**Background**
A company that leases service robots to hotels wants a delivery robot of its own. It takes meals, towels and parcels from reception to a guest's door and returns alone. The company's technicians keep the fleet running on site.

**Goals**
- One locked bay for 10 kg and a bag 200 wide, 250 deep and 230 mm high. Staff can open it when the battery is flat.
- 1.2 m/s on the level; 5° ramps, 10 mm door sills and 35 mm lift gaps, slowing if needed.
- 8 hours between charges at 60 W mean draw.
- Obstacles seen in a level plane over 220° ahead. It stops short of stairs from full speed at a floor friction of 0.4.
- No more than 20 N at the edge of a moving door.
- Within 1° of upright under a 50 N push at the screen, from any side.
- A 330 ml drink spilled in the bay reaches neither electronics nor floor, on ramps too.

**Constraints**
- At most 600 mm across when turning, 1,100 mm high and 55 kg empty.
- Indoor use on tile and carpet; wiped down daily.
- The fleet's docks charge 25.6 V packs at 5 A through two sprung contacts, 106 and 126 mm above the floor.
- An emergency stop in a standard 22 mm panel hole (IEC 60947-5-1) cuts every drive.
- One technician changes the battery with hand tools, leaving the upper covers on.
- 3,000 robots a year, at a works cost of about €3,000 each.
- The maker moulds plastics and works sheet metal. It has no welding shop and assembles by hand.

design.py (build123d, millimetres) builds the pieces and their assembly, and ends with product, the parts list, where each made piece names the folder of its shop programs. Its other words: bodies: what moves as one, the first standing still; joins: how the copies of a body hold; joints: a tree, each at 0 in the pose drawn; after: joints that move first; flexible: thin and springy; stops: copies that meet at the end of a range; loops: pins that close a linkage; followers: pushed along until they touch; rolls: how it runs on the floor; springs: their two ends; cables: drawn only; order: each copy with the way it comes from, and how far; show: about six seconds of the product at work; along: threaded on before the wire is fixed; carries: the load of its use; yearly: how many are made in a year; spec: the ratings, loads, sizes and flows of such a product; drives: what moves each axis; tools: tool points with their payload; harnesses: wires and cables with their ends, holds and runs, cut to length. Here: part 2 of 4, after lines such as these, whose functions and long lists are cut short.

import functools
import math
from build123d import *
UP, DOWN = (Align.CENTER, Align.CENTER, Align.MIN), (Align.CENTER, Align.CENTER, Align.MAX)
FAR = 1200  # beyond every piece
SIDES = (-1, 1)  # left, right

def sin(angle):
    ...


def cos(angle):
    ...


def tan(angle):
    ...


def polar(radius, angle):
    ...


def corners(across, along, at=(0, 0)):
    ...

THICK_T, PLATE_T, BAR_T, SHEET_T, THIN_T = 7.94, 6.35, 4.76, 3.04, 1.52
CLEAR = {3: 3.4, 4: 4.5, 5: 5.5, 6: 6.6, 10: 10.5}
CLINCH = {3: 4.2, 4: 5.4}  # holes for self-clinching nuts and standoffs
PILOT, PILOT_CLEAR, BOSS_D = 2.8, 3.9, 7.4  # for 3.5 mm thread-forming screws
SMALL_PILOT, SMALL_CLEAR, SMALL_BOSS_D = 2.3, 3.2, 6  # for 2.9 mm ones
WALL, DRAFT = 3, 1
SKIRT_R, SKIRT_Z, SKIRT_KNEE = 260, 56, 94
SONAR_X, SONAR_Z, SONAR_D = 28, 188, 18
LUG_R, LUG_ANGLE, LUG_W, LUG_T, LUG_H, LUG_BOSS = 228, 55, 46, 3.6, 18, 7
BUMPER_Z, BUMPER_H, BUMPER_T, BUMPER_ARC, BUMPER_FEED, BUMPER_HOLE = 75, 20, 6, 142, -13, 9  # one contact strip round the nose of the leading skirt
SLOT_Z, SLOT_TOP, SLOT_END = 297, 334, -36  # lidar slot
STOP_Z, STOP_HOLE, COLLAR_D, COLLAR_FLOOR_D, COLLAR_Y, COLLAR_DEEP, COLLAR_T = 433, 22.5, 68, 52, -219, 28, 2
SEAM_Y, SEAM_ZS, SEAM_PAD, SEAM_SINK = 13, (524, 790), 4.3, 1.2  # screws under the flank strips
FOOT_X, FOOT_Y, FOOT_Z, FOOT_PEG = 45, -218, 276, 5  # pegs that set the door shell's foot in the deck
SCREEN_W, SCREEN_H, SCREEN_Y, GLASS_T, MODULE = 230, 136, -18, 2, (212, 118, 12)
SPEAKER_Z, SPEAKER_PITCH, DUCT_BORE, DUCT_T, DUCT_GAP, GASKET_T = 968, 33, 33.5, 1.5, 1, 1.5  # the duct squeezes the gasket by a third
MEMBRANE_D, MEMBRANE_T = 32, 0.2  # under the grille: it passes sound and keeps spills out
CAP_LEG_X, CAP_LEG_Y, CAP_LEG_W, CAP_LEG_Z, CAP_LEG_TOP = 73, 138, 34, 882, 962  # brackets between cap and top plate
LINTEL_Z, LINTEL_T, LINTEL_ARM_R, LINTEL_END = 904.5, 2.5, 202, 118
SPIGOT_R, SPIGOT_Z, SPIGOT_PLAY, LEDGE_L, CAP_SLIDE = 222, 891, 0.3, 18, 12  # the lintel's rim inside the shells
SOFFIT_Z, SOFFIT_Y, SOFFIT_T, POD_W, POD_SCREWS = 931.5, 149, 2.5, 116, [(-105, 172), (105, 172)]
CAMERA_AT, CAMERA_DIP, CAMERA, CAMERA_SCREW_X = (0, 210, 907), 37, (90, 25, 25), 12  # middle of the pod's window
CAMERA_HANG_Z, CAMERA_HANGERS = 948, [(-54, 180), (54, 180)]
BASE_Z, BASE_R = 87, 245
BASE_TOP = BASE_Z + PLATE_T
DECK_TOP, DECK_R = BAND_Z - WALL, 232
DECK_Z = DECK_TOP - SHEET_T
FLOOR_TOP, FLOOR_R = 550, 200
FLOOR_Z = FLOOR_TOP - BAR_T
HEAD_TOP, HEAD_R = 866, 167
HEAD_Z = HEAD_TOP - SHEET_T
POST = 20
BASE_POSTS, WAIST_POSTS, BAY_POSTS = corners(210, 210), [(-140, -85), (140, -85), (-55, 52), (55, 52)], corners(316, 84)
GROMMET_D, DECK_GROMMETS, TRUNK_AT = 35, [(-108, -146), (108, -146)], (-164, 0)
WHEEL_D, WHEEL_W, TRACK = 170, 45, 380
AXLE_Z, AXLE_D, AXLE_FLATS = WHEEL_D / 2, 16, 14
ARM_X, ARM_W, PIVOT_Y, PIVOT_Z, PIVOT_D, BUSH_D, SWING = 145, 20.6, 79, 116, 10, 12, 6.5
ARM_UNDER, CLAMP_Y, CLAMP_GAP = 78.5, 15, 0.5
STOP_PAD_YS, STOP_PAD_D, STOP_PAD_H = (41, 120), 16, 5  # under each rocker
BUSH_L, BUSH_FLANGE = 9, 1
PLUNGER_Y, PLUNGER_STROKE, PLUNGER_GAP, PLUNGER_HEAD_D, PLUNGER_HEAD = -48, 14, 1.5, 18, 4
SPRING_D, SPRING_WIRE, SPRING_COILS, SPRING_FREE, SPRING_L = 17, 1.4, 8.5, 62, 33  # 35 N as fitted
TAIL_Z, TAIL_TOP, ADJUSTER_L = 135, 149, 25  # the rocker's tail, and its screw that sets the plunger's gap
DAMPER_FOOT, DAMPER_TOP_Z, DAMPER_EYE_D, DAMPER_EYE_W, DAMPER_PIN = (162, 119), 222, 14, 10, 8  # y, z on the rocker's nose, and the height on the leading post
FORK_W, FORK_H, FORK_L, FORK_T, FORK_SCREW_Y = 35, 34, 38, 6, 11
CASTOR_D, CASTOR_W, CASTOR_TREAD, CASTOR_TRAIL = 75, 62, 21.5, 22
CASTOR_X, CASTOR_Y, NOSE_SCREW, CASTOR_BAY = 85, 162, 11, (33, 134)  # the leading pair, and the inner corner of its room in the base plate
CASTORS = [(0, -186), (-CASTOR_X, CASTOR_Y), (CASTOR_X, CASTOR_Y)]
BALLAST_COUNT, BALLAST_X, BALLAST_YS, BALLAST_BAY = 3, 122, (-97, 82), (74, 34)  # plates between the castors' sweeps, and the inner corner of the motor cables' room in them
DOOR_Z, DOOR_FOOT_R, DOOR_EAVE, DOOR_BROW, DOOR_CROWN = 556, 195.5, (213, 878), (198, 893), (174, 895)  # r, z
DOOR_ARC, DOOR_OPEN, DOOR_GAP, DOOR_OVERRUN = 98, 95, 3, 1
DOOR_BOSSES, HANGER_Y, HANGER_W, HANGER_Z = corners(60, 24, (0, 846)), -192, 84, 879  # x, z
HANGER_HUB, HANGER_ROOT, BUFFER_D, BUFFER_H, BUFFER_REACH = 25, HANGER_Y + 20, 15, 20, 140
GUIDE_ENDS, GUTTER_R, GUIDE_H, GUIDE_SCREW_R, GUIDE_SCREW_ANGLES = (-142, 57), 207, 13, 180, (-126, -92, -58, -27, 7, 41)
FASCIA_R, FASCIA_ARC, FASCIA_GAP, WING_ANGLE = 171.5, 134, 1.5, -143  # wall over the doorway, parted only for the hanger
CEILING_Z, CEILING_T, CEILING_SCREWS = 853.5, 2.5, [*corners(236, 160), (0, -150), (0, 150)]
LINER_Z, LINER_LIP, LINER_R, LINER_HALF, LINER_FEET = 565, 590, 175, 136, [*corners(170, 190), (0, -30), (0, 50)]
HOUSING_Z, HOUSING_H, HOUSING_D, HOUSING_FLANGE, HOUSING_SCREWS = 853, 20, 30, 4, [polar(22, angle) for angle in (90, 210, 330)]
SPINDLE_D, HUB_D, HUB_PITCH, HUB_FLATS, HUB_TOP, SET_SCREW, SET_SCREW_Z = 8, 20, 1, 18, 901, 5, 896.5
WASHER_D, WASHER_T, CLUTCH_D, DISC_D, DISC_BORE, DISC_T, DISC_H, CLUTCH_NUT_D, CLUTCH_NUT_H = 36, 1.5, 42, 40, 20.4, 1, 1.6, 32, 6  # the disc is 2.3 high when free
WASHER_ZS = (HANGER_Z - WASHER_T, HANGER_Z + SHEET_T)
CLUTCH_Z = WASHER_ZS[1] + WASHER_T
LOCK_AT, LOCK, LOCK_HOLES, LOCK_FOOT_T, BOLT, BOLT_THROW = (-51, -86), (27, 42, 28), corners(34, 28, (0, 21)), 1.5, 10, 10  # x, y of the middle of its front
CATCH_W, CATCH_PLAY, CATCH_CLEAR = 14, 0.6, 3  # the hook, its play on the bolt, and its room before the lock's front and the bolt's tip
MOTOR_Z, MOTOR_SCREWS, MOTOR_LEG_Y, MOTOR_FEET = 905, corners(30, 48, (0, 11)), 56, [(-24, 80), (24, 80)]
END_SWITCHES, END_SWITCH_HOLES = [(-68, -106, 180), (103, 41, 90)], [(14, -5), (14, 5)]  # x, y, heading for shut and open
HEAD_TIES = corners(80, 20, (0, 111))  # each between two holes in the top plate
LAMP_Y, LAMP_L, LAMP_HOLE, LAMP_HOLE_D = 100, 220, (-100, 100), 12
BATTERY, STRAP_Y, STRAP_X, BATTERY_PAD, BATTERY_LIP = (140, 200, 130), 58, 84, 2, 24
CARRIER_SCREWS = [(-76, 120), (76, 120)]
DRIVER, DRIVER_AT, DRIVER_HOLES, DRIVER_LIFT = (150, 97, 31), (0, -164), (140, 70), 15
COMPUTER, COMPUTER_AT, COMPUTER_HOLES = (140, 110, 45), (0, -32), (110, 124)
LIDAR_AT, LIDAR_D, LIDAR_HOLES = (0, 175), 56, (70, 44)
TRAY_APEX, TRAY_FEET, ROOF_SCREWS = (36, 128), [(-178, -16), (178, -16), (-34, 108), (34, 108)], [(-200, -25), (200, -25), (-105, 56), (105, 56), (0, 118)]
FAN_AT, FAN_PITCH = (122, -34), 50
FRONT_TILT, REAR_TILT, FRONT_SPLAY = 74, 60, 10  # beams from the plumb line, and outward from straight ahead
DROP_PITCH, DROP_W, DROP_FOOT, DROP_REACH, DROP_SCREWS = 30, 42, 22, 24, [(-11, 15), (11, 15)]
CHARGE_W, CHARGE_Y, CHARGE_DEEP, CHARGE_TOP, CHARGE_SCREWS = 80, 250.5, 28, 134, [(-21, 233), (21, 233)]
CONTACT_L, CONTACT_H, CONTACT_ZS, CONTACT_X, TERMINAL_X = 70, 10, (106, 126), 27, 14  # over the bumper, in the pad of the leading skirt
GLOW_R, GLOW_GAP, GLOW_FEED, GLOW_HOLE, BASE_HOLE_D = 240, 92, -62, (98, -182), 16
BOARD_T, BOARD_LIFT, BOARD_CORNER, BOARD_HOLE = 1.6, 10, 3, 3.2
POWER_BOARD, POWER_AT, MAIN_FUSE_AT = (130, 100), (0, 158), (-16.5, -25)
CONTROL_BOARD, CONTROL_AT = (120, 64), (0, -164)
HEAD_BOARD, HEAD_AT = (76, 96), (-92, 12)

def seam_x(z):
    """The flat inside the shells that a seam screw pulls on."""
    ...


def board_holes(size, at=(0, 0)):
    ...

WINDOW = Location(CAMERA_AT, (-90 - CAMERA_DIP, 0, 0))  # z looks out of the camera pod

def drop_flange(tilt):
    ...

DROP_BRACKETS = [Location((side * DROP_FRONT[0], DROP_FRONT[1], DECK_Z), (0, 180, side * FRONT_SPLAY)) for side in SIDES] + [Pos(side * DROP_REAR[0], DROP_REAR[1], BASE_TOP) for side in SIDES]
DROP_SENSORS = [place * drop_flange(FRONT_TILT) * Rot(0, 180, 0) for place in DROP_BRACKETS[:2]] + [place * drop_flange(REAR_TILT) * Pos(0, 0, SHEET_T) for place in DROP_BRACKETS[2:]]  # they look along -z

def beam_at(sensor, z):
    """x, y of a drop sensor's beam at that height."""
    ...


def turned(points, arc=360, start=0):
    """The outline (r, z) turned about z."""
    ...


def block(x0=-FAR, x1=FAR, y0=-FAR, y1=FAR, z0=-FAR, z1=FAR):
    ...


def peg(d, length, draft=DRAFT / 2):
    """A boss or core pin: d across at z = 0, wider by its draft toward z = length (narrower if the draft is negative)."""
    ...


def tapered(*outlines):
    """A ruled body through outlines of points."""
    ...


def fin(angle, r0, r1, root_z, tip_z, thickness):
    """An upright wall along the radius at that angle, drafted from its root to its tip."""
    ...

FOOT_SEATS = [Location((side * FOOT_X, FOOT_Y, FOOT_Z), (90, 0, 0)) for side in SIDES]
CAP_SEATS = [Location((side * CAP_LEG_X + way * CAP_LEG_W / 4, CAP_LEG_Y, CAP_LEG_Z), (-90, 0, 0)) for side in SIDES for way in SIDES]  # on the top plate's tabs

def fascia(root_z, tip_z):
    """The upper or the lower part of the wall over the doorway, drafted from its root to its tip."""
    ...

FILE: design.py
def make_ceiling():
    """Lines the bay under the door drive; its front edge rises to just under the hanger"""
    top, slit, dome = CEILING_Z + CEILING_T, HANGER_Z - FASCIA_GAP, HOUSING_Z - 5
    with BuildPart() as ceiling:
        with BuildSketch(Plane.XY.offset(CEILING_Z)):
            Circle(LINER_R + 7)
            Polygon((0, 0), polar(SPIGOT_R - 3, WING_ANGLE - 1), polar(SPIGOT_R - 3, WING_ANGLE + 1), align=None)
            with Locations(*[(side * (LINER_HALF + 57), 38) for side in SIDES]):  # for the posts and the trunk
                Rectangle(100, 200, mode=Mode.SUBTRACT)
            with Locations(LAMP_HOLE):
                Circle(4.5, mode=Mode.SUBTRACT)
        extrude(amount=CEILING_T)
        add(Pos(0, 0, dome - CEILING_T) * peg(HOUSING_D + 5, top - dome, 30))  # covers the spindle's end
        add(Pos(0, 0, dome) * peg(HOUSING_D + 2, 10, 30), mode=Mode.SUBTRACT)
        add(fascia(top, slit))
        add(fin(WING_ANGLE, FASCIA_R - 1.5, SPIGOT_R - 4, top, slit + SHEET_T + FASCIA_GAP, LINTEL_T))
        for x, y in CEILING_SCREWS:
            add(Location((x, y, HEAD_Z), (180, 0, 0)) * peg(SMALL_BOSS_D, HEAD_Z - top))
            add(Location((x, y, HEAD_Z), (180, 0, 0)) * peg(SMALL_PILOT, HEAD_Z - top + 0.5, -0.25), mode=Mode.SUBTRACT)
    return ceiling.part


MAT_T, MAT_H = 2, 8


def mat_outline(inset):
    with BuildSketch() as outline:
        with Locations((0, -7)):
            SlotCenterToCenter(14, 2 * (LINER_R - WALL - 1 - inset), rotation=90)
        Rectangle(2 * (LINER_HALF - WALL - 1 - inset), FAR, mode=Mode.INTERSECT)
        fillet([corner for corner in outline.vertices() if abs(corner.X) > 1], 12 - inset)
    return outline.sketch


def make_mat():
    """It catches drips, and lifts out for washing"""
    with BuildPart() as mat:
        extrude(mat_outline(0), MAT_H, taper=-DRAFT)
        extrude(Pos(0, 0, MAT_T) * mat_outline(MAT_T), MAT_H, taper=-DRAFT, mode=Mode.SUBTRACT)
    return mat.part


# ---------------------------------------------------------------- Frame and running gear


def bent(points, thickness, radius, plane, width):
    """A strip of that width, bent along a centre line on the plane with that inside radius."""
    line = [Vector(*p) for p in points]
    ways = [(b - a).normalized() for a, b in zip(line, line[1:])]
    left, right, radii = [], [], []
    for point, before, after in zip(line, [ways[0], *ways], [*ways, ways[-1]]):
        mitre = Vector(-before.Y - after.Y, before.X + after.X) * (thickness / 2 / (1 + before.dot(after)))
        left.append(point + mitre)
        right.append(point - mitre)
        if turn := before.cross(after).Z:
            radii += [(left[-1], radius + thickness * (turn < 0)), (right[-1], radius + thickness * (turn > 0))]
    with BuildPart() as strip:
        with BuildSketch(plane) as section:
            Polygon(*right, *left[::-1], align=None)
            for corner, size in radii:
                fillet(section.vertices().sort_by_distance(corner)[0], size)
        extrude(amount=width / 2, both=True)
    return strip.part


def both(points):
    """The points of the right side, and their twins on the left."""
    return [(side * x, y) for side in SIDES for x, y in points]


FORK_HOLES = both([(ARM_X, PIVOT_Y + side * FORK_SCREW_Y) for side in SIDES])
PLUNGERS = both([(ARM_X, PLUNGER_Y)])
STRAP_HOLES = corners(2 * STRAP_X, 2 * STRAP_Y)
BALLAST_HOLES = both([(104, -80), (104, 64)])
DROP_FEET = [[tuple((place * Pos(*hole)).position)[:2] for hole in DROP_SCREWS] for place in DROP_BRACKETS]
FRONT_DROP_HOLES, REAR_DROP_HOLES = sum(DROP_FEET[:2], []), sum(DROP_FEET[2:], [])
LUG_TURNS = [way * 90 + side * LUG_ANGLE for way in SIDES for side in SIDES]
LUG_HOLES = [polar(LUG_R, turn) for turn in LUG_TURNS]
SWITCH_PLACES = [Location((x, y, HEAD_TOP), (0, 0, heading)) for x, y, heading in END_SWITCHES]
SWITCH_HOLES = [tuple((place * Pos(*hole)).position)[:2] for place in SWITCH_PLACES for hole in END_SWITCH_HOLES]
LOCK_SCREWS = [(LOCK_AT[0] + x, LOCK_AT[1] + y) for x, y in LOCK_HOLES]
GUIDE_HOLES = [polar(GUIDE_SCREW_R, angle) for angle in GUIDE_SCREW_ANGLES]
HANGER_FLARE = (HANGER_W / 2 - HANGER_HUB) / -HANGER_ROOT
BUFFER_ASIDE = HANGER_HUB + HANGER_FLARE * BUFFER_REACH + BUFFER_D / 2 * math.hypot(1, HANGER_FLARE)
DOOR_ENDS = (-DOOR_OVERRUN, DOOR_OPEN + DOOR_OVERRUN)  # where the hanger meets its buffers
BUFFERS = [tuple(Vector(side * BUFFER_ASIDE, -BUFFER_REACH).rotate(Axis.Z, end))[:2] for side, end in zip(SIDES, DOOR_ENDS)]

# Tapped holes of the steel plates, and clinch nuts where a sheet is too thin or too soft to tap, by thread
BASE_THREADS = {5: FORK_HOLES + STRAP_HOLES + BALLAST_HOLES, 4: corners(*DRIVER_HOLES, DRIVER_AT) + CHARGE_SCREWS + CARRIER_SCREWS + REAR_DROP_HOLES}
DECK_THREADS = {3: board_holes(CONTROL_BOARD, CONTROL_AT) + corners(*LIDAR_HOLES, LIDAR_AT)}
DECK_NUTS = TRAY_FEET + corners(*COMPUTER_HOLES, COMPUTER_AT) + corners(FAN_PITCH, FAN_PITCH, FAN_AT)
FLOOR_NUTS = LINER_FEET + GUIDE_HOLES
HEAD_NUTS = {4: HOUSING_SCREWS + MOTOR_FEET + BUFFERS, 3: board_holes(HEAD_BOARD, HEAD_AT) + SWITCH_HOLES + LOCK_SCREWS}


def make_base_plate():
    holes = {**BASE_THREADS, CLEAR[10]: CASTORS[:1], CLEAR[5]: BASE_POSTS, CLEAR[4]: LUG_HOLES, BUSH_D: PLUNGERS, BASE_HOLE_D: [GLOW_HOLE]}
    wheel, arm, pad = TRACK / 2 - WHEEL_W / 2 - 2.5, ARM_X - 15, STOP_PAD_YS[0] - STOP_PAD_D / 2 - 0.5
    opening = [(wheel, -92), (wheel + WHEEL_W + 6, -92), (wheel + WHEEL_W + 6, 94), (wheel, 94), (wheel, pad), (arm, pad), (arm, 22), (82, 22), (82, -22), (arm, -22), (arm, -35), (wheel, -35)]
    bay = [CASTOR_BAY, (ARM_X + 15, CASTOR_BAY[1]), (ARM_X + 15, FAR), (CASTOR_BAY[0], FAR)]
    with BuildPart() as plate:
        with BuildSketch() as outline:
            Circle(BASE_R)
            for side in SIDES:  # for wheel, rocker and motor cable, and for the leading castor
                for points in (opening, bay):
                    Polygon(*[(side * x, y) for x, y in points][::side], align=None, mode=Mode.SUBTRACT)
            fillet([v for v in outline.vertices() if abs(v.Y) > 1], 5)
            with Locations(*[beam_at(sensor, BASE_Z + PLATE_T / 2) for sensor in DROP_SENSORS[2:]]):
                SlotOverall(44, 16, rotation=90, mode=Mode.SUBTRACT)
            for d, places in holes.items():
                with Locations(*places):
                    Circle(d / 2, mode=Mode.SUBTRACT)
        extrude(amount=PLATE_T)
    return plate.part


def make_deck():
    holes = {**DECK_THREADS, CLINCH[4]: DECK_NUTS + FRONT_DROP_HOLES, CLEAR[5]: BASE_POSTS + WAIST_POSTS, GROMMET_D: DECK_GROMMETS, 57: [FAN_AT]}
    tab_w, tab_y = 2 * FOOT_X + 20, FOOT_Y + SHEET_T / 2
    with BuildPart() as deck:
        with BuildSketch():
            Circle(DECK_R)
            with Locations((0, FOOT_Y - 20)):  # leaves a relief at each end of the tab
                RectangleRounded(tab_w + 8, 60, 1.9, mode=Mode.SUBTRACT)
            for d, places in holes.items():
                with Locations(*places):
                    Circle(d / 2, mode=Mode.SUBTRACT)
        extrude(amount=SHEET_T)
        add(bent([(FOOT_Y + 11, SHEET_T / 2), (tab_y, SHEET_T / 2), (tab_y, FOOT_Z + 8 - DECK_Z)], SHEET_T, SHEET_T, Plane.YZ, tab_w))
        with Locations(*[Pos(0, 0, -DECK_Z) * seat for seat in FOOT_SEATS]):
            Cylinder(FOOT_PEG / 2 + 0.15, 3 * SHEET_T, mode=Mode.SUBTRACT)
    return deck.part


SEAM_TAB_W = 2 * SEAM_Y + 18


def make_bay_floor():
    holes = {CLINCH[4]: FLOOR_NUTS, CLEAR[5]: WAIST_POSTS + BAY_POSTS, GROMMET_D: [TRUNK_AT]}
    tab_x, screw_z = seam_x(SEAM_ZS[0]) - BAR_T / 2, SEAM_ZS[0] - FLOOR_Z
    with BuildPart() as floor:
        Cylinder(FLOOR_R, BAR_T, align=UP, rotation=(0, 0, 90))
        add(bent([(-tab_x, screw_z - 9), (-tab_x, BAR_T / 2), (tab_x, BAR_T / 2), (tab_x, screw_z - 9)], BAR_T, 6, Plane.XZ, SEAM_TAB_W))
        for d, places in holes.items():
            with Locations(*places):
                Cylinder(d / 2, 3 * BAR_T, mode=Mode.SUBTRACT)
        with Locations(*[(0, side * SEAM_Y, screw_z) for side in SIDES]):
            Cylinder(CLINCH[4] / 2, FAR, rotation=(0, 90, 0), mode=Mode.SUBTRACT)
    return floor.part


def make_top_plate():
    holes = {CLINCH[4]: HEAD_NUTS[4], CLINCH[3]: HEAD_NUTS[3], CLEAR[5]: BAY_POSTS, SMALL_CLEAR: CEILING_SCREWS, GROMMET_D: [TRUNK_AT], HOUSING_D + 0.4: [(0, 0)], LAMP_HOLE_D: [LAMP_HOLE]}
    holes[4.8] = [(x, y + side * 4.5) for x, y in HEAD_TIES for side in SIDES]
    middle, seam, seam_z, tab_y = SHEET_T / 2, SHEET_T / 2 - seam_x(SEAM_ZS[1]), SEAM_ZS[1] - HEAD_Z, CAP_LEG_Y - SHEET_T / 2
    with BuildPart() as plate:
        with BuildSketch() as outline:
            Circle(HEAD_R)
            RectangleRounded(2 * BAY_POSTS[-1][0] + POST + 8, 2 * BAY_POSTS[-1][1] + POST + 8, 6)
            with Locations(TRUNK_AT):
                RectangleRounded(GROMMET_D + 36, GROMMET_D + 36, 10)
            with Locations(*[(side * (CAP_LEG_X - CAP_LEG_W / 2 + 46), CAP_LEG_Y + 41) for side in SIDES]):  # frees the cap's tabs
                RectangleRounded(100, 100, 1.9, mode=Mode.SUBTRACT)
            fillet([corner for corner in outline.vertices() if corner.Y > 100 and math.hypot(corner.X, corner.Y) > HEAD_R - 1], 3)
        extrude(amount=SHEET_T)
        add(bent([(TRUNK_AT[0] - GROMMET_D, middle), (seam, middle), (seam, seam_z - 9)], SHEET_T, 3.8, Plane.XZ, SEAM_TAB_W))  # to the left seam, which the door never reaches
        tab = bent([(CAP_LEG_Y - 12, middle), (tab_y, middle), (tab_y, CAP_LEG_Z + 8 - HEAD_Z)], SHEET_T, 3.8, Plane.YZ, CAP_LEG_W)
        add([Pos(side * CAP_LEG_X) * tab for side in SIDES])
        for d, places in holes.items():
            with Locations(*places):
                Cylinder(d / 2, 3 * SHEET_T, mode=Mode.SUBTRACT)
        with Locations(*[Pos(0, 0, -HEAD_Z) * seat for seat in CAP_SEATS], *[Location((seam, side * SEAM_Y, seam_z), (0, 90, 0)) for side in SIDES]):
            Cylinder(CLINCH[4] / 2, 3 * SHEET_T, mode=Mode.SUBTRACT)
    return plate.part


def post_section():
    """Outline of the 20 x 20 profile with slot 6."""
    half = POST / 2
    side = [(half, 1 - half), (half, -3.1), (half - 1.8, -3.1), (half - 1.8, -5.5), (6.7, -5.5), (4, -2.8)]
    side += [(x, -y) for x, y in side[::-1]]
    return [point for turn in range(4) for x, y in side for point in [((x, y), (-y, x), (-x, -y), (y, -x))[turn]]]


POST_BORE, POST_THREAD = 4.2, 16


def post(length):
    with BuildPart() as bar:
        with BuildSketch():
            Polygon(*post_section(), align=None)
            Circle(POST_BORE / 2, mode=Mode.SUBTRACT)
        extrude(amount=length)
        with Locations((0, 0, 0), (0, 0, length)):
            Cylinder(5 / 2, 2 * POST_THREAD, mode=Mode.SUBTRACT)
    return bar.part


def make_base_post():
    """All four are alike; the leading pair carries the dampers in the cross hole."""
    with BuildPart() as bar:
        add(post(DECK_Z - BASE_TOP))
        with Locations((0, 0, DAMPER_TOP_Z - BASE_TOP)):
            Cylinder(CLEAR[5] / 2, POST, rotation=(0, 90, 0), mode=Mode.SUBTRACT)
    return bar.part


def make_waist_post():
    return post(FLOOR_Z - DECK_TOP)


def make_bay_post():
    return post(HEAD_Z - FLOOR_TOP)


def drilled_bar(length, width, thickness, holes, d):
    with BuildPart() as bar:
        with BuildSketch():
            RectangleRounded(length, width, 3)
            with Locations(*holes):
                Circle(d / 2, mode=Mode.SUBTRACT)
        extrude(amount=thickness)
    return bar.part


def make_seam_plate():
    return drilled_bar(2 * SEAM_Y + 16, 16, SHEET_T, both([(SEAM_Y, 0)]), 4)


def make_axle_cap():
    return drilled_bar(2 * CLAMP_Y + 20, 20, THICK_T, both([(CLAMP_Y, 0)]), CLEAR[6])


CONTACT_HOLES = [*both([(CONTACT_X, 0)]), (TERMINAL_X, 0)]


def make_charging_contact():
    return drilled_bar(CONTACT_L, CONTACT_H, PLATE_T, CONTACT_HOLES, 4)


LIP_Y = BATTERY[1] / 2 + 1 + THIN_T / 2


def make_battery_tray():
    with BuildPart() as tray:
        add(bent([(-LIP_Y, BATTERY_LIP), (-LIP_Y, THIN_T / 2), (BATTERY[1] / 2, THIN_T / 2)], THIN_T, THIN_T, Plane.YZ, 2 * STRAP_X + 18))
        with BuildSketch():
            with Locations(*STRAP_HOLES):
                Circle(CLEAR[5] / 2, mode=Mode.ADD)
            with GridLocations(2 * STRAP_X + 30, 0, 2, 1):  # for the motor cables
                RectangleRounded(40, 50, 5)
        extrude(amount=THIN_T, mode=Mode.SUBTRACT)
    return tray.part


def make_board_carrier():
    """Carries the power board, and its lip shuts the battery in: with it and the charging block taken out, the battery slides out on the lidar side."""
    with BuildPart() as carrier:
        add(bent([(LIP_Y, BATTERY_LIP), (LIP_Y, THIN_T / 2), (POWER_AT[1] + POWER_BOARD[1] / 2 + 1, THIN_T / 2)], THIN_T, THIN_T, Plane.YZ, 2 * CARRIER_SCREWS[1][0] + 14))
        with BuildSketch():
            with Locations(*both([(POWER_BOARD[0] / 2 + 52, CASTOR_BAY[1] + 48)])):  # for the leading castors
                RectangleRounded(100, 100, 4)
        extrude(amount=THIN_T, mode=Mode.SUBTRACT)
        for d, places in ((CLINCH[3], board_holes(POWER_BOARD, POWER_AT)), (CLEAR[4], CARRIER_SCREWS)):
            with Locations(*places):
                Cylinder(d / 2, 3 * THIN_T, mode=Mode.SUBTRACT)
    return carrier.part


def make_battery_strap():
    leg, foot, top = BATTERY[0] / 2 + 0.5 + THIN_T / 2, STRAP_X + 9, BATTERY[2] + BATTERY_PAD + THIN_T / 2
    with BuildPart() as strap:
        add(bent([(-foot, THIN_T / 2), (-leg, THIN_T / 2), (-leg, top), (leg, top), (leg, THIN_T / 2), (foot, THIN_T / 2)], THIN_T, THIN_T, Plane.XZ, 24))
        with GridLocations(2 * STRAP_X, 0, 2, 1):
            Cylinder(6.2 / 2, 3 * THIN_T, mode=Mode.SUBTRACT)
    return strap.part


def make_ballast_plate():
    """Lies under the base plate; the straps' screws end in its spare holes."""
    (y0, y1), (bay_x, bay_y) = BALLAST_YS, BALLAST_BAY
    with BuildPart() as plate:
        with BuildSketch() as outline:
            with Locations((0, (y0 + y1) / 2)):
                Rectangle(2 * BALLAST_X, y1 - y0)
            with Locations(*both([(bay_x + 50, 0)])):  # for the motor cables
                Rectangle(100, 2 * bay_y, mode=Mode.SUBTRACT)
            fillet(outline.vertices(), 5)
            with Locations(*BALLAST_HOLES, *STRAP_HOLES):
                Circle(CLEAR[5] / 2, mode=Mode.SUBTRACT)
        extrude(amount=THICK_T)
    return plate.part


def make_castor_plate():
    """Reaches in from the rocker's nose, at the origin, to the castor's stem."""
    reach = ARM_X - CASTOR_X
    with BuildPart() as plate:
        with BuildSketch() as outline:
            Polygon((-10, -NOSE_SCREW - 10), (14, -NOSE_SCREW - 10), (reach + 14, -14), (reach + 14, 14), (14, NOSE_SCREW + 10), (-10, NOSE_SCREW + 10), align=None)
            fillet(outline.vertices(), 6)
            with GridLocations(0, 2 * NOSE_SCREW, 1, 2):
                Circle(CLEAR[6] / 2, mode=Mode.SUBTRACT)
            with Locations((reach, 0)):
                Circle(CLEAR[10] / 2, mode=Mode.SUBTRACT)
        extrude(amount=PLATE_T)
    return plate.part


def sensor_bracket(tilt):
    """Its foot lies on z = 0, with the heel of the bend at the origin."""
    middle, length = SHEET_T / 2, DROP_REACH + 12
    heel = middle * tan(tilt / 2)
    with BuildPart() as bracket:
        add(bent([(DROP_FOOT, middle), (heel, middle), (heel - length * cos(tilt), middle + length * sin(tilt))], SHEET_T, SHEET_T, Plane.YZ, DROP_W))
        with Locations(*DROP_SCREWS):
            Cylinder(CLEAR[4] / 2, 3 * SHEET_T, mode=Mode.SUBTRACT)
        with Locations(drop_flange(tilt)):
            Cylinder(6.2, 3 * SHEET_T, mode=Mode.SUBTRACT)
            with GridLocations(DROP_PITCH, 0, 2, 1):
                Cylinder(3 / 2, 3 * SHEET_T, mode=Mode.SUBTRACT)
    return bracket.part


def make_sensor_bracket():
    return sensor_bracket(FRONT_TILT)


def make_rear_sensor_bracket():
    return sensor_bracket(REAR_TILT)


def fork_section():
    half, inner = FORK_W / 2, FORK_W / 2 - FORK_T
    right = [(half - 0.5, 0), (half, 0.5), (half, FORK_H - 1), (half - 1, FORK_H), (inner + 1, FORK_H), (inner, FORK_H - 1), (inner, FORK_T + 1), (inner - 1, FORK_T)]
    return right + [(-x, z) for x, z in right[::-1]]


def make_pivot_fork():
    with BuildPart() as fork:
        with BuildSketch(Plane.XZ):
            Polygon(*fork_section(), align=None)
        extrude(amount=FORK_L / 2, both=True)
        with GridLocations(0, 2 * FORK_SCREW_Y, 1, 2):
            Cylinder(CLEAR[5] / 2, 3 * FORK_T, mode=Mode.SUBTRACT)
        with Locations((0, 0, PIVOT_Z - BASE_TOP)):
            Cylinder(PIVOT_D / 2, 2 * FORK_W, rotation=(0, 90, 0), mode=Mode.SUBTRACT)
    return fork.part


ARM_EYE, CLAMP_THREAD = (PIVOT_Y, PIVOT_Z - AXLE_Z), 16
ARM_THREADS = [(side * CLAMP_Y, ARM_UNDER - AXLE_Z) for side in SIDES] + [(CASTOR_Y + side * NOSE_SCREW, BASE_TOP - AXLE_Z) for side in SIDES]
ARM_DAMPER, ARM_ADJUSTER = (DAMPER_FOOT[0], DAMPER_FOOT[1] - AXLE_Z), (PLUNGER_Y, TAIL_TOP - AXLE_Z)


def landing(x):
    """The height of the rocker's underside that comes down flat on a stop pad at the end of its swing."""
    return ARM_EYE[1] - (PIVOT_Z - BASE_TOP - STOP_PAD_H) / cos(SWING) + abs(x - PIVOT_Y) * tan(SWING)


def make_swing_arm():
    """The rocker between a drive wheel and a leading castor. Lies on its side: the axle is z, x points to the castor's end and y up."""
    (eye_x, eye_y), under, sole = ARM_EYE, ARM_UNDER - AXLE_Z, BASE_TOP - AXLE_Z
    jaw, seat, foot, top = AXLE_D / 2 + 0.05, AXLE_FLATS / 2, CLAMP_Y + 10, eye_y + 12
    tail, chin, nose = PLUNGER_Y - 10, CASTOR_Y - NOSE_SCREW - 10, CASTOR_Y + NOSE_SCREW + 9
    outline = [  # x, y, radius
        (-foot, under, 2), (-jaw, under, 1), (-jaw, seat, 4.1), (jaw, seat, 4.1), (jaw, under, 1), (foot + 1, under, 2), (foot + 1, landing(foot + 1), 4.1),
        (eye_x - 30, landing(eye_x - 30), 5), (eye_x - 24, eye_y - 10, 5),
        (eye_x + 24, eye_y - 10, 5), (eye_x + 30, landing(eye_x + 30), 5), (chin - 3, landing(chin - 3), 4.1), (chin, sole, 2), (nose, sole, 2), (nose, top, 5),
        (0, top, 30), (-foot, TAIL_TOP - AXLE_Z, 10), (tail, TAIL_TOP - AXLE_Z, 2), (tail, TAIL_Z - AXLE_Z, 2), (-foot, TAIL_Z - AXLE_Z, 10),
    ]
    with BuildPart() as arm:
        with BuildSketch() as side:
            Polygon(*[point[:2] for point in outline], align=None)
            for x, y, radius in outline:
                fillet(side.vertices().sort_by_distance((x, y, 0))[0], radius)
            with Locations(ARM_EYE):
                Circle(BUSH_D / 2, mode=Mode.SUBTRACT)  # H7 for the bushes
            with Locations(ARM_DAMPER):
                Circle(CLEAR[5] / 2, mode=Mode.SUBTRACT)
        extrude(amount=ARM_W / 2, both=True)
        chamfer(arm.edges().filter_by(GeomType.CIRCLE).filter_by(lambda edge: abs(edge.radius - BUSH_D / 2) < 1e-3), 0.4)
        with Locations(*[Location((x, y, 0), (-90, 0, 0)) for x, y in ARM_THREADS]):
            Cylinder(6 / 2, CLAMP_THREAD, align=UP, mode=Mode.SUBTRACT)
            Cylinder(5 / 2, CLAMP_THREAD + 4, align=UP, mode=Mode.SUBTRACT)
        with Locations(Location((*ARM_ADJUSTER, 0), (90, 0, 0))):
            Cylinder(6 / 2, TAIL_TOP - TAIL_Z, align=UP, mode=Mode.SUBTRACT)
    return arm.part


PIN_HEAD, PIN_GROOVE, PIN_GROOVE_W, PIN_GROOVE_D, PIN_L = 2.5, FORK_W + 0.5, 1.1, 8, FORK_W + 4


def pivot_pin_outline():
    r = PIVOT_D / 2 - 0.02
    return [(0, -PIN_HEAD), (6.5, -PIN_HEAD), (7, 0.5 - PIN_HEAD), (7, 0), (r, 0), (r, PIN_L - 0.8), (r - 0.8, PIN_L), (0, PIN_L)]


def make_pivot_pin():
    with BuildPart() as pin:
        add(turned(pivot_pin_outline()))
        add(Pos(0, 0, PIN_GROOVE) * ring(PIN_GROOVE_D, 2 * PIVOT_D, PIN_GROOVE_W), mode=Mode.SUBTRACT)  # DIN 6799 8
    return pin.part


PLUNGER_GROOVE = -BUSH_FLANGE - BUSH_L - PIN_GROOVE_W


def plunger_outline():
    """z = 0 on the bush's flange. The spigot centres the spring, and meets the flange at the end of the stroke."""
    r, spigot, head = PIVOT_D / 2 - 0.03, SPRING_D / 2 - SPRING_WIRE - 0.35, PLUNGER_HEAD_D / 2
    end, stop, top = PLUNGER_GROOVE - 3, PLUNGER_STROKE, SPRING_L + PLUNGER_HEAD
    return [(0, end), (r - 0.8, end), (r, end + 0.8), (r, stop), (spigot - 0.6, stop), (spigot, stop + 0.6), (spigot, SPRING_L), (head, SPRING_L), (head, top - 0.5), (head - 0.5, top), (0, top)]


def make_plunger():
    with BuildPart() as plunger:
        add(turned(plunger_outline()))
        add(Pos(0, 0, PLUNGER_GROOVE) * ring(PIN_GROOVE_D, 2 * PIVOT_D, PIN_GROOVE_W), mode=Mode.SUBTRACT)  # DIN 6799 8
    return plunger.part


def make_plunger_spring():
    return ring(SPRING_D - 2 * SPRING_WIRE, SPRING_D, SPRING_L)


POST_FACE, ARM_FACE = BASE_POSTS[-1][0] + POST / 2, ARM_X - ARM_W / 2  # the damper stands midway between them
DAMPER_X, DAMPER_TOP = (POST_FACE + ARM_FACE) / 2, (BASE_POSTS[-1][1], DAMPER_TOP_Z)
DAMPER_L, SLEEVE_L = math.dist(DAMPER_TOP, DAMPER_FOOT), DAMPER_X - POST_FACE + DAMPER_EYE_W / 2 + 0.15


def sleeve_outline():
    r, collar = DAMPER_PIN / 2 - 0.03, SLEEVE_L - DAMPER_EYE_W - 0.3
    return [(CLEAR[5] / 2, 0), (DAMPER_EYE_D / 2 - 0.3, 0), (DAMPER_EYE_D / 2, 0.3), (DAMPER_EYE_D / 2, collar), (r, collar), (r, SLEEVE_L - 0.3), (r - 0.3, SLEEVE_L), (CLEAR[5] / 2, SLEEVE_L)]


def make_damper_sleeve():
    """Its screw clamps it, and the damper's eye turns on it."""
    with BuildPart() as sleeve:
        add(turned(sleeve_outline()))
    return sleeve.part


CONTACTS = [Location((0, CHARGE_Y + (z - BASE_TOP) * tan(DRAFT), z), (-DRAFT - 90, 0, turn)) for z, turn in zip(CONTACT_ZS, (0, 180))]


def charging_body(inset=0, above=0):
    def outline(z):
        more = (z - BASE_TOP) * tan(DRAFT) - inset
        half, front, back = CHARGE_W / 2 + more, CHARGE_Y + more, CHARGE_Y - CHARGE_DEEP - more - 2 * inset - above
        return [(-half, back, z), (half, back, z), (half, front, z), (-half, front, z)]

    return tapered(outline(BASE_TOP + inset), outline(CHARGE_TOP + above))


def make_charging_block():
    with BuildPart() as holder:
        add(charging_body())
        add(charging_body(WALL, 1), mode=Mode.SUBTRACT)
        with Locations(*[(x, y, BASE_TOP) for x, y in CHARGE_SCREWS]):
            Cylinder(CLEAR[4] / 2, 2.5 * WALL, mode=Mode.SUBTRACT)
        with BuildSketch(Plane.XZ.offset(-CHARGE_Y)):
            with Locations(*[(0, z) for z in CONTACT_ZS]):
                RectangleRounded(2 * TERMINAL_X + 12, 9, 2)  # the ring terminals lie on the brass itself
                with GridLocations(2 * CONTACT_X, 0, 2, 1):
                    Circle(CLEAR[4] / 2)
        extrude(amount=WALL + 0.2, both=True, mode=Mode.SUBTRACT)
    return holder.part

# ---------------------------------------------------------------- Door drive


def make_door_guide():
    """A groove for the door's foot, and a gutter under the sill's edge; both are shut at their ends, so drips stay in them."""
    inner, outer, high = DOOR_FOOT_R - WALL - 0.8, DOOR_FOOT_R + 1.2, GUIDE_H
    groove = [(outer + 0.3, high), (outer, WALL), (inner, WALL), (inner - 0.3, high)]
    gutter = [(GUTTER_R - 2, high), (GUTTER_R - 2.3, WALL), (outer + 2.3, WALL), (outer + 2, high)]
    with BuildPart() as guide:
        add(turned([(inner - 2.5, 0), (GUTTER_R, 0), (GUTTER_R - 0.3, high), *gutter, *groove, (inner - 2.2, high)], GUIDE_ENDS[1] - GUIDE_ENDS[0], GUIDE_ENDS[0]))
        add([fin(angle, inner - 3, GUTTER_R + 0.5, 0, high, 2.5) for angle in GUIDE_ENDS])
        with BuildSketch():
            for angle in GUIDE_SCREW_ANGLES:
                with Locations(Rot(0, 0, angle) * Pos(GUIDE_SCREW_R)):
                    Circle(7)
                    Rectangle(inner - 1.5 - GUIDE_SCREW_R, 14, align=(Align.MIN, Align.CENTER))
                    Circle(CLEAR[4] / 2, mode=Mode.SUBTRACT)
        extrude(amount=WALL)
    return guide.part


def make_door_hanger():
    leg_y, root = HANGER_Y + SHEET_T / 2, HANGER_ROOT
    face, tip, throat = LOCK_AT[0] - BOLT / 2 - CATCH_PLAY, LOCK_AT[1] - CATCH_CLEAR, LOCK_AT[1] - BOLT_THROW - CATCH_CLEAR
    catch = [(0, throat), (face, throat), (face, tip), (face - CATCH_W, tip), (face - CATCH_W, throat - CATCH_W), (0, throat - CATCH_W)]
    with BuildPart() as hanger:
        with BuildSketch() as outline:
            Circle(HANGER_HUB)
            Polygon((-HANGER_HUB, 0), (-HANGER_W / 2, root), (HANGER_W / 2, root), (HANGER_HUB, 0), align=None)
            Polygon(*catch, align=None)
            fillet([corner for corner in outline.vertices() if root + 1 < corner.Y < LOCK_AT[1]], 1)
            Circle(HUB_D / 2 + 0.1, mode=Mode.SUBTRACT)
        extrude(amount=SHEET_T)
        add(bent([(root, SHEET_T / 2), (leg_y, SHEET_T / 2), (leg_y, DOOR_BOSSES[0][1] - 9 - HANGER_Z)], SHEET_T, SHEET_T, Plane.YZ, HANGER_W))
        with Locations(*[(x, leg_y, z - HANGER_Z) for x, z in DOOR_BOSSES]):
            Cylinder(PILOT_CLEAR / 2, 2 * SHEET_T, rotation=(90, 0, 0), mode=Mode.SUBTRACT)
    return hanger.part


def make_clutch_plate():
    """The spindle's flats turn it, so a slip doesn't work on the nut."""
    with BuildPart() as plate:
        with BuildSketch():
            Circle(CLUTCH_D / 2)
        extrude(amount=THIN_T)
        with BuildSketch():
            Circle(HUB_D / 2 + 0.15)
            Rectangle(CLUTCH_D, HUB_FLATS + 0.2, mode=Mode.INTERSECT)
        extrude(amount=THIN_T, mode=Mode.SUBTRACT)
    return plate.part


BEARING_D, BEARING_W = 22, 7  # 608


def housing_outline():
    r, seat, under = HOUSING_D / 2, (BEARING_D - 0.01) / 2, HEAD_TOP - HOUSING_Z  # seats M7
    outside = [(r - 0.5, 0), (r, 0.5), (r, under), (28, under), (28, under + HOUSING_FLANGE), (r, under + HOUSING_FLANGE), (r, HOUSING_H - 0.5), (r - 0.5, HOUSING_H)]
    bore = [(seat + 0.4, 0), (seat, 0.4), (seat, BEARING_W), (seat - 1.5, BEARING_W)]
    return outside + [(x, HOUSING_H - z) for x, z in bore] + bore[::-1]


def make_bearing_housing():
    with BuildPart() as housing:
        add(turned(housing_outline()))
        with Locations(*HOUSING_SCREWS):
            Cylinder(CLEAR[4] / 2, HOUSING_H, align=UP, mode=Mode.SUBTRACT)
    return housing.part


SPINDLE_END, SPINDLE_GROOVE, SPINDLE_GROOVE_D, SPINDLE_BORE, SPINDLE_BORE_D = -3.5, 0.9, 6, 13, 8.1
FLATS_Z = CLUTCH_Z - 0.5 - HOUSING_Z


def spindle_outline():
    r, flange, top = SPINDLE_D / 2, WASHER_ZS[0] - HOUSING_Z, HUB_TOP - HOUSING_Z
    return [(0, SPINDLE_END), (r - 0.5, SPINDLE_END), (r, SPINDLE_END + 0.5), (r, HOUSING_H), (5.8, HOUSING_H), (5.8, flange - 3.5), (WASHER_D / 2, flange - 3.5), (WASHER_D / 2, flange), (HUB_D / 2, flange), (HUB_D / 2, top - 0.8), (HUB_D / 2 - 0.8, top), (0, top)]


def make_door_spindle():
    with BuildPart() as spindle:
        add(turned(spindle_outline()))
        add(Pos(0, 0, -SPINDLE_GROOVE) * ring(SPINDLE_GROOVE_D, 2 * SPINDLE_D, SPINDLE_GROOVE), mode=Mode.SUBTRACT)  # DIN 6799 6
        with Locations((0, 0, HUB_TOP - HOUSING_Z)):
            Cylinder(SPINDLE_BORE_D / 2, SPINDLE_BORE, align=DOWN, mode=Mode.SUBTRACT)  # for the motor's shaft
        add([block(y0=HUB_FLATS / 2, z0=FLATS_Z), block(y1=-HUB_FLATS / 2, z0=FLATS_Z)], mode=Mode.SUBTRACT)
        with Locations(Location((0, 0, SET_SCREW_Z - HOUSING_Z), (90, 0, 0))):
            Cylinder(SET_SCREW / 2, HUB_D, align=UP, mode=Mode.SUBTRACT)
    return spindle.part


def make_motor_bracket():
    top = MOTOR_Z - HEAD_TOP - SHEET_T / 2
    with BuildPart() as bracket:
        add(bent([(-22, top), (MOTOR_LEG_Y, top), (MOTOR_LEG_Y, SHEET_T / 2), (MOTOR_FEET[0][1] + 8, SHEET_T / 2)], SHEET_T, SHEET_T, Plane.YZ, 64))
        with Locations(*MOTOR_SCREWS, *MOTOR_FEET):
            Cylinder(CLEAR[4] / 2, 100, mode=Mode.SUBTRACT)
        Cylinder(7, 100, mode=Mode.SUBTRACT)
    return bracket.part


CAMERA_BACK = WINDOW * Pos(0, 0, -SOFFIT_T - 1 - CAMERA[2])


def make_camera_bracket():
    start, top = (CAMERA_BACK * Pos(0, 9, -THIN_T / 2)).position, CAMERA_HANG_Z - THIN_T / 2
    bar_y = CAMERA_HANGERS[0][1]
    with BuildPart() as bracket:
        add(bent([(start.Y, start.Z), (start.Y + (top - start.Z) * tan(CAMERA_DIP), top), (bar_y, top)], THIN_T, THIN_T, Plane.YZ, 2 * CAMERA_SCREW_X + 14))
        with BuildSketch(Plane.XY.offset(CAMERA_HANG_Z)):
            with Locations((0, bar_y)):
                RectangleRounded(2 * CAMERA_HANGERS[1][0] + 14, 14, 3)
            with Locations(*CAMERA_HANGERS):
                Circle(PILOT_CLEAR / 2, mode=Mode.SUBTRACT)
        extrude(amount=-THIN_T)
        with Locations(*[CAMERA_BACK * Pos(side * CAMERA_SCREW_X) for side in SIDES]):
            Cylinder(CLEAR[3] / 2, 3 * THIN_T, mode=Mode.SUBTRACT)
    return bracket.part


# ---------------------------------------------------------------- Boards


def board(size):
    with BuildPart() as card:
        with BuildSketch():
            RectangleRounded(*size, BOARD_CORNER)
            with Locations(*board_holes(size)):
                Circle(BOARD_HOLE / 2, mode=Mode.SUBTRACT)
        extrude(amount=BOARD_T)
    return card.part


def make_power_board():
    with BuildPart() as card:
        add(board(POWER_BOARD))
        with Locations(MAIN_FUSE_AT):
            Hole(1.2)  # for the peg of the ATO fuse holder
    return card.part


def make_control_board():
    return board(CONTROL_BOARD)


def make_head_board():
    return board(HEAD_BOARD)


# ---------------------------------------------------------------- Bought units

AXLE_END, AXLE_SHOULDER = ARM_X - 13 - TRACK / 2, ARM_X + ARM_W / 2 - TRACK / 2  # along z from the wheel's middle
RIM_D = 134


def make_hub_motor_axle():
    with BuildPart() as stator:
        add(turned([(4.5, AXLE_END + 4), (4.5, AXLE_END), (AXLE_D / 2 - 0.6, AXLE_END), (AXLE_D / 2, AXLE_END + 0.6), (AXLE_D / 2, AXLE_SHOULDER), (10, AXLE_SHOULDER), (10, -14), (56, -14), (56, 14), (0, 14), (0, AXLE_END + 4)]))
        for side in SIDES:
            add(block(-20, 20, *sorted((side * AXLE_FLATS / 2, side * 20)), AXLE_END - 1, AXLE_SHOULDER), mode=Mode.SUBTRACT)
    return stator.part


def make_hub_motor_rotor():
    half = WHEEL_W / 2
    with BuildPart() as rotor:
        add(turned([(10.05, -half - 1), (20, -half - 1), (26, 3 - half), (60, 3 - half), (62, 1 - half), (RIM_D / 2, 1 - half), (RIM_D / 2, half - 1), (62, half - 1), (60, half - 3), (26, half - 3), (20, half), (0, half), (0, 14.2), (56.5, 14.2), (56.5, -14.2), (10.05, -14.2)]))
        with Locations((0, 0, half - 3)):
            with PolarLocations(53, 6):
                Cylinder(3, 1.8, align=UP)  # cover screws
    return rotor.part


def make_hub_motor_tyre():
    with BuildPart() as tyre:
        Cylinder(WHEEL_D / 2, WHEEL_W)
        fillet(tyre.edges().filter_by(GeomType.CIRCLE), 9)
        Cylinder(RIM_D / 2, WHEEL_W, mode=Mode.SUBTRACT)
        for z in (-7, 7):
            add(turned([(WHEEL_D / 2 - 2, z - 1), (WHEEL_D / 2 + 1, z - 1.4), (WHEEL_D / 2 + 1, z + 1.4), (WHEEL_D / 2 - 2, z + 1)]), mode=Mode.SUBTRACT)
    return tyre.part


CASTOR_AXLE = Location((CASTOR_TRAIL, 0, CASTOR_D / 2 - BASE_Z), (90, 0, 0))


def make_castor_stem():
    with BuildPart() as stem:
        Cylinder(5, 15, align=UP)  # M10
        chamfer(stem.edges().sort_by(Axis.Z)[-1], 1)
        with BuildSketch():
            RegularPolygon(8, 6, major_radius=False)
        extrude(amount=-3)
        Cylinder(5, 36.8, align=DOWN)
    return stem.part


def make_castor_hood():
    gap = CASTOR_W - 2 * CASTOR_TREAD
    with BuildPart() as hood:
        with BuildSketch(Plane(CASTOR_AXLE)):
            Circle(CASTOR_D / 2 + 3)
            Rectangle(3 * CASTOR_D, 3 * CASTOR_D, rotation=35, align=(Align.CENTER, Align.MAX), mode=Mode.SUBTRACT)
        extrude(amount=CASTOR_W / 2 - 0.5, both=True)
        fillet(hood.edges().filter_by(GeomType.CIRCLE), 1.5)
        with Locations((0, 0, -3.2)):
            Cylinder(gap / 2 + 1.5, CASTOR_D / 2, align=DOWN)
        with Locations(CASTOR_AXLE):
            Cylinder(CASTOR_D * 0.3, gap)
            with Locations(*[(0, 0, side * (CASTOR_W + gap) / 4) for side in SIDES]):
                Cylinder(CASTOR_D / 2 + 1, CASTOR_TREAD, mode=Mode.SUBTRACT)
            Cylinder(3, CASTOR_W - 8)
        Cylinder(5.1, 37, align=DOWN, mode=Mode.SUBTRACT)
    return hood.part


def make_castor_wheel():
    with BuildPart() as wheel:
        with Locations((0, 0, CASTOR_W / 2)):
            Cylinder(CASTOR_D / 2, CASTOR_TREAD - 0.3, align=DOWN)
            fillet(wheel.edges().filter_by(GeomType.CIRCLE), 2.5)
            Cylinder(CASTOR_D * 0.36, 3, mode=Mode.SUBTRACT)
            Cylinder(CASTOR_D * 0.12, 3, align=DOWN)
        Cylinder(3.1, CASTOR_W - 7.8, mode=Mode.SUBTRACT)
    return wheel.part


DAMPER_D, DAMPER_ROD, DAMPER_TUBE = 15, 6, (14, 86)


def damper_eye(x, way):
    """Its pin runs along z, its shank that way along x."""
    with BuildPart() as eye:
        with BuildSketch():
            with Locations((x + way * DAMPER_EYE_D / 2, 0)):
                Rectangle(DAMPER_EYE_D, DAMPER_EYE_W)
            with Locations((x, 0)):
                Circle(DAMPER_EYE_D / 2)
                Circle(DAMPER_PIN / 2, mode=Mode.SUBTRACT)
        extrude(amount=DAMPER_EYE_W / 2, both=True)
    return eye.part


def make_damper_tube():
    start, end = DAMPER_TUBE
    with BuildPart() as tube:
        with Locations(Plane.YZ.offset(end)):
            Cylinder(DAMPER_D / 2, end - start, align=DOWN)
            Cylinder(DAMPER_ROD / 2 + 0.03, end - start - 8, align=DOWN, mode=Mode.SUBTRACT)
        add(damper_eye(0, 1))
    return tube.part


def make_damper_rod():
    with BuildPart() as rod:
        with Locations(Plane.YZ.offset(DAMPER_L - DAMPER_EYE_D)):
            Cylinder(DAMPER_ROD / 2, 66, align=DOWN)
        add(damper_eye(DAMPER_L, -1))
    return rod.part


BOLT_Z, BOLT_TAIL = HANGER_Z + SHEET_T / 2 - HEAD_TOP, LOCK[1] + 4  # its height, and the eye for the cord


def make_lock_case():
    with BuildPart() as case:
        with Locations((0, LOCK[1] / 2, 0)):
            Box(*LOCK, align=UP)
            fillet(case.edges().group_by(Axis.Z)[-1].filter_by(Axis.Y), 2)
            Box(LOCK[0] + 14, LOCK[1], LOCK_FOOT_T, align=UP)
        with Locations(*LOCK_HOLES):
            Cylinder(CLEAR[3] / 2, 3 * LOCK_FOOT_T, mode=Mode.SUBTRACT)
        with Locations(Location((0, 0, BOLT_Z), (-90, 0, 0))):
            Box(BOLT + 0.2, BOLT + 0.2, 16 + BOLT_THROW, align=UP, mode=Mode.SUBTRACT)
            Cylinder(2.1, LOCK[1], align=UP, mode=Mode.SUBTRACT)
    return case.part


def make_lock_bolt():
    with BuildPart() as bolt:
        with Locations(Location((0, -BOLT_THROW, BOLT_Z), (-90, 0, 0))):
            Box(BOLT, BOLT, 16 + BOLT_THROW, align=UP)
            chamfer(bolt.edges().filter_by(Axis.Z).group_by(Axis.Y)[0].sort_by(Axis.X)[-1], 7)
        with Locations(Location((0, 0, BOLT_Z), (-90, 0, 0))):
            Cylinder(2, BOLT_TAIL + 3, align=UP)
        with Locations(Location((0, LOCK[1], BOLT_Z), (-90, 0, 0))):
            Cylinder(2.8, 1, align=UP)  # the clip that its spring draws against the case
        with Locations((0, BOLT_TAIL, BOLT_Z)):
            Cylinder(0.9, BOLT, mode=Mode.SUBTRACT)
    return bolt.part


def make_door_gearbox():
    with BuildPart() as gearbox:
        with Locations((-11, 0, 0)):
            Box(58, 40, 33, align=DOWN)
            fillet(gearbox.edges().filter_by(Axis.Z), 3)
            with GridLocations(48, 30, 2, 2):
                Cylinder(2, 6, align=DOWN, mode=Mode.SUBTRACT)
        Cylinder(6.5, 1, align=UP)
        Cylinder(4.05, 80, mode=Mode.SUBTRACT)
    return gearbox.part


def make_door_motor():
    with BuildPart() as motor:
        with Locations(Location((-40, 0, -16.5), (0, -90, 0))):
            Cylinder(31.5 / 2, 52, align=UP)
            Cylinder(30 / 2, 64, align=UP)  # the encoder's cap
        fillet(motor.faces().sort_by(Axis.X)[0].edges(), 1.5)
        add(mouths("Door motor"), mode=Mode.SUBTRACT)
    return motor.part


def make_door_motor_shaft():
    with BuildPart() as shaft:
        with Locations((0, 0, 15)):
            Cylinder(4, 48, align=DOWN)
        chamfer(shaft.edges().filter_by(GeomType.CIRCLE), 0.4)
        add(block(3, 9, -9, 9, 3, 16), mode=Mode.SUBTRACT)
    return shaft.part


SOCKET_SIZES = {"XT60": (15.5, 8.2), "RJ45": (13.5, 13), "USB-A": (16, 8), "USB-C": (12, 6.5), "pluggable 5.08 3": (15.3, 15), "Micro-Fit 2x2": (6.9, 6.9),
                "JST XH 8": (22.3, 5.7), "JST XH 3": (9.8, 5.7), "JST XH 2": (7.3, 5.7), "JST PH 2": (5.8, 4.5), "JST PH 4": (9.8, 4.5), "JST PH 6": (13.8, 4.5), "JST VH 2": (7.9, 8.5)}
# name: plug, middle of the mouth, way out, row of pins
SOCKETS = {
    "Battery": {"out": ("XT60", (-20, BATTERY[1] / 2, 105), (0, 1, 0), (1, 0, 0)), "bus": ("JST XH 3", (4, BATTERY[1] / 2, 105), (0, 1, 0), (1, 0, 0))},
    "Door motor": {"all": ("JST PH 6", (-104, 0, -16.5), (-1, 0, 0), (0, 1, 0))},
    "Power button body": {"all": ("JST VH 2", (0, 0, -34), (0, 0, -1), (1, 0, 0))},
    "Servo driver": {
        name: (plug, (x, y, DRIVER[2]), (0, 0, 1), (1, 0, 0))
        for name, plug, x, y in [("supply", "XT60", 0, 30), ("bus", "JST XH 3", 0, -30), ("left phases", "pluggable 5.08 3", -44, 18), ("right phases", "pluggable 5.08 3", 44, 18), ("left encoder", "JST XH 8", -44, -8), ("right encoder", "JST XH 8", 44, -8)]
    },
    "Computer": {
        "supply": ("Micro-Fit 2x2", (0, -COMPUTER[1] / 2, 30), (0, -1, 0), (1, 0, 0)),
        "lidar": ("RJ45", (-10, COMPUTER[1] / 2, 16), (0, 1, 0), (1, 0, 0)),
        "screen": ("RJ45", (-COMPUTER[0] / 2, 0, 24), (-1, 0, 0), (0, 1, 0)),
        "camera": ("USB-A", (-COMPUTER[0] / 2, -28, 24), (-1, 0, 0), (0, 1, 0)),
    },
    "Lidar": {"data": ("RJ45", (-10, -30, 16), (0, -1, 0), (1, 0, 0)), "supply": ("JST XH 2", (14, -30, 16), (0, -1, 0), (1, 0, 0))},
    "Screen": {"data": ("RJ45", (-92, 24, -22), (-1, 0, 0), (0, 1, 0)), "supply": ("JST XH 2", (-76, 54, -22), (0, 1, 0), (1, 0, 0)), "sound": ("JST PH 2", (-56, 54, -22), (0, 1, 0), (1, 0, 0))},
    "Ultrasonic sensor": {"bus": ("JST PH 4", (0, 0, -20), (0, 0, -1), (1, 0, 0))},
    "Depth camera": {"data": ("USB-C", (-31, 0, 0), (0, 0, -1), (1, 0, 0))},
}


def mouths(unit):
    """The mouths of a unit's sockets."""
    hollows = []
    for plug, at, out, row in SOCKETS[unit].values():
        wide, high = (size + 0.4 for size in SOCKET_SIZES[plug])
        hollows.append(Location(Plane(at, row, out)) * block(-wide / 2, wide / 2, -high / 2, high / 2, -2, 1))
    return hollows


def make_battery():
    with BuildPart() as pack:
        Box(*BATTERY, align=UP)
        fillet(pack.edges(), 4)
        add(mouths("Battery"), mode=Mode.SUBTRACT)
    return pack.part


FLANGE_T = 3  # of the boxed units


def make_servo_driver():
    with BuildPart() as driver:
        Box(DRIVER[0] - 26, *DRIVER[1:], align=UP)
        fillet(driver.edges().group_by(Axis.Z)[-1].filter_by(Axis.Y), 2)
        Box(*DRIVER[:2], FLANGE_T, align=UP)
        with GridLocations(*DRIVER_HOLES, 2, 2):
            Cylinder(CLEAR[4] / 2, 3 * FLANGE_T, mode=Mode.SUBTRACT)
        add(mouths("Servo driver"), mode=Mode.SUBTRACT)
    return driver.part


AERIALS = [(x, -44) for x in (20, 40, 60)]


def make_computer():
    with BuildPart() as computer:
        Box(*COMPUTER, align=UP)
        fillet(computer.edges().filter_by(Axis.Z), 4)
        with Locations((0, 9, COMPUTER[2])):
            with GridLocations(0, 8, 1, 11):
                Box(COMPUTER[0], 5, 14, mode=Mode.SUBTRACT)  # between the cooling fins
        Box(COMPUTER_HOLES[0] + 14, COMPUTER_HOLES[1] + 12, FLANGE_T, align=UP)
        with GridLocations(*COMPUTER_HOLES, 2, 2):
            Cylinder(CLEAR[4] / 2, 3 * FLANGE_T, mode=Mode.SUBTRACT)
        with Locations(*[(x, y, COMPUTER[2]) for x, y in AERIALS]):
            Cylinder(6.35 / 2, 7, align=UP)  # SMA, 1/4-36
        add(mouths("Computer"), mode=Mode.SUBTRACT)
    return computer.part


def make_aerial():
    with BuildPart() as aerial:
        add(turned([(6.35 / 2, 0), (5, 0), (5, 14), (3.5, 78), (2, 80), (0, 80), (0, 8), (6.35 / 2, 8)]))
    return aerial.part


def make_lidar():
    with BuildPart() as lidar:
        Cylinder(LIDAR_D / 2, SLOT_TOP - 3 - DECK_TOP, align=UP)
        fillet(lidar.edges().sort_by(Axis.Z)[-1], 4)
        with BuildSketch():
            RectangleRounded(60, 60, 6)
        extrude(amount=28)
        with BuildSketch():
            RectangleRounded(LIDAR_HOLES[0] + 10, LIDAR_HOLES[1] + 10, 5)
            with GridLocations(*LIDAR_HOLES, 2, 2):
                Circle(CLEAR[3] / 2, mode=Mode.SUBTRACT)
        extrude(amount=FLANGE_T)
        add(mouths("Lidar"), mode=Mode.SUBTRACT)
    return lidar.part


def make_depth_camera():
    with BuildPart() as camera:
        with BuildSketch():
            RectangleRounded(*CAMERA[:2], 10)
        extrude(amount=CAMERA[2])
        with Locations(*[(x, 0, CAMERA[2]) for x in (-30, -12, 6, 30)]):
            Cylinder(5, 1, mode=Mode.SUBTRACT)  # lenses
        with GridLocations(2 * CAMERA_SCREW_X, 0, 2, 1):
            Cylinder(1.5, 6, align=UP, mode=Mode.SUBTRACT)
        add(mouths("Depth camera"), mode=Mode.SUBTRACT)
    return camera.part


SCREEN_BACK = 0.5 - GLASS_T - MODULE[2]


def make_screen():
    with BuildPart() as screen:
        with BuildSketch(Plane.XY.offset(0.5)):
            RectangleRounded(SCREEN_W, SCREEN_H, 6)
        extrude(amount=-GLASS_T)
        with Locations((0, 0, SCREEN_BACK)):
            Box(*MODULE, align=UP)
        add(block(-92, -36, 8, 54, SCREEN_BACK - 17, SCREEN_BACK))  # its controller
        add(mouths("Screen"), mode=Mode.SUBTRACT)
    return screen.part


def make_loudspeaker():
    with BuildPart() as speaker:
        with BuildSketch():
            RectangleRounded(40, 40, 3.5)
            with GridLocations(SPEAKER_PITCH, SPEAKER_PITCH, 2, 2):
                Circle(3.2 / 2, mode=Mode.SUBTRACT)
        extrude(amount=-1)
        add(turned([(0, -18), (11, -18), (11, -10), (18, -1), (0, -1)]))
        add(turned([(0, -4), (6, -6), (16.5, 0), (0, 0)]), mode=Mode.SUBTRACT)  # cone
    return speaker.part


def make_sound_membrane():
    with BuildPart() as membrane:
        Cylinder(MEMBRANE_D / 2, MEMBRANE_T, align=UP)
    return membrane.part


def make_ultrasonic_sensor():
    with BuildPart() as sensor:
        add(turned([(0, -20), (SONAR_D / 2 - 1, -20), (SONAR_D / 2 - 0.2, -18), (SONAR_D / 2 + 0.2, -6), (SONAR_D / 2 + 0.2, 0), (10.5, 0), (9.8, 1.2), (7.6, 1.2), (7.4, 0.6), (0, 0.6)]))
        add(mouths("Ultrasonic sensor"), mode=Mode.SUBTRACT)
    return sensor.part


def make_drop_sensor():
    with BuildPart() as sensor:
        with BuildSketch():
            SlotCenterToCenter(DROP_PITCH, 9)
            with GridLocations(DROP_PITCH, 0, 2, 1):
                Circle(CLEAR[3] / 2, mode=Mode.SUBTRACT)
        extrude(amount=FLANGE_T)
        Box(20, 18, 14, align=UP)
        Cylinder(6, 5, align=DOWN)
    return sensor.part


def make_sensor_window():
    with BuildPart() as window:
        add(turned([(0, 0), (7.6, 0), (7.6, -4), (SONAR_D / 2 - 0.4, -4), (SONAR_D / 2 - 0.15, -3), (SONAR_D / 2 - 0.15, 0), (11.5, 0), (11, 1), (0, 1)]))
    return window.part


def make_bumper():
    (r0, z0), (r1, z1) = [(SKIRT_R + (SKIRT_KNEE - z) * tan(DRAFT), z) for z in (BUMPER_Z - BUMPER_H / 2, BUMPER_Z + BUMPER_H / 2)]
    with BuildPart() as strip:
        with BuildSketch(Plane.XZ) as section:
            Polygon((r0, z0), (r0 + BUMPER_T, z0), (r0 + BUMPER_T, z1), (r1, z1), align=None)
            fillet(section.vertices().group_by(Axis.X)[-1], BUMPER_T - 1)
        revolve(axis=Axis.Z, revolution_arc=BUMPER_ARC)
    return strip.part


def make_end_switch():
    with BuildPart() as switch:
        with Locations((7, 0, 0)):
            Box(30, 18, 10, align=UP)
        add(block(9, 19, -10, 10, FLANGE_T, 11), mode=Mode.SUBTRACT)
        with Locations((7, 0, 0)):
            Box(30, 3.6, 10, align=UP)
        with Locations(*END_SWITCH_HOLES):
            Cylinder(CLEAR[3] / 2, 20, mode=Mode.SUBTRACT)
    return switch.part


FAN_T = 15


def make_fan_frame():
    with BuildPart() as frame:
        with BuildSketch():
            RectangleRounded(60, 60, 4)
            Circle(57 / 2, mode=Mode.SUBTRACT)
            with GridLocations(FAN_PITCH, FAN_PITCH, 2, 2):
                Circle(4.3 / 2, mode=Mode.SUBTRACT)
        extrude(amount=FAN_T)
        Cylinder(14.5, 2.4, align=UP)
        with PolarLocations(21.5, 3, -90):
            Box(16, 3.8, 2.4, align=UP)
        Cylinder(4, 11, align=UP)
    return frame.part


def make_fan_rotor():
    with BuildPart() as rotor:
        with Locations((0, 0, 8.6)):
            Cylinder(14.5, 11.8)
            with PolarLocations(20, 7):
                Box(13.5, 13, 1, rotation=(40, 0, 0))
        Cylinder(4.05, 11.1, align=UP, mode=Mode.SUBTRACT)
    return rotor.part


STOP_PANEL = COLLAR_T + WALL


def make_stop_body():
    with BuildPart() as body:
        Cylinder(29.5 / 2, 11, align=UP)
        fillet(body.edges().group_by(Axis.Z)[-1], 1.2)
        Cylinder(11, 13, align=DOWN)
        with Locations((0, 0, 11)):
            Cylinder(9.15, 12, mode=Mode.SUBTRACT)
    return body.part
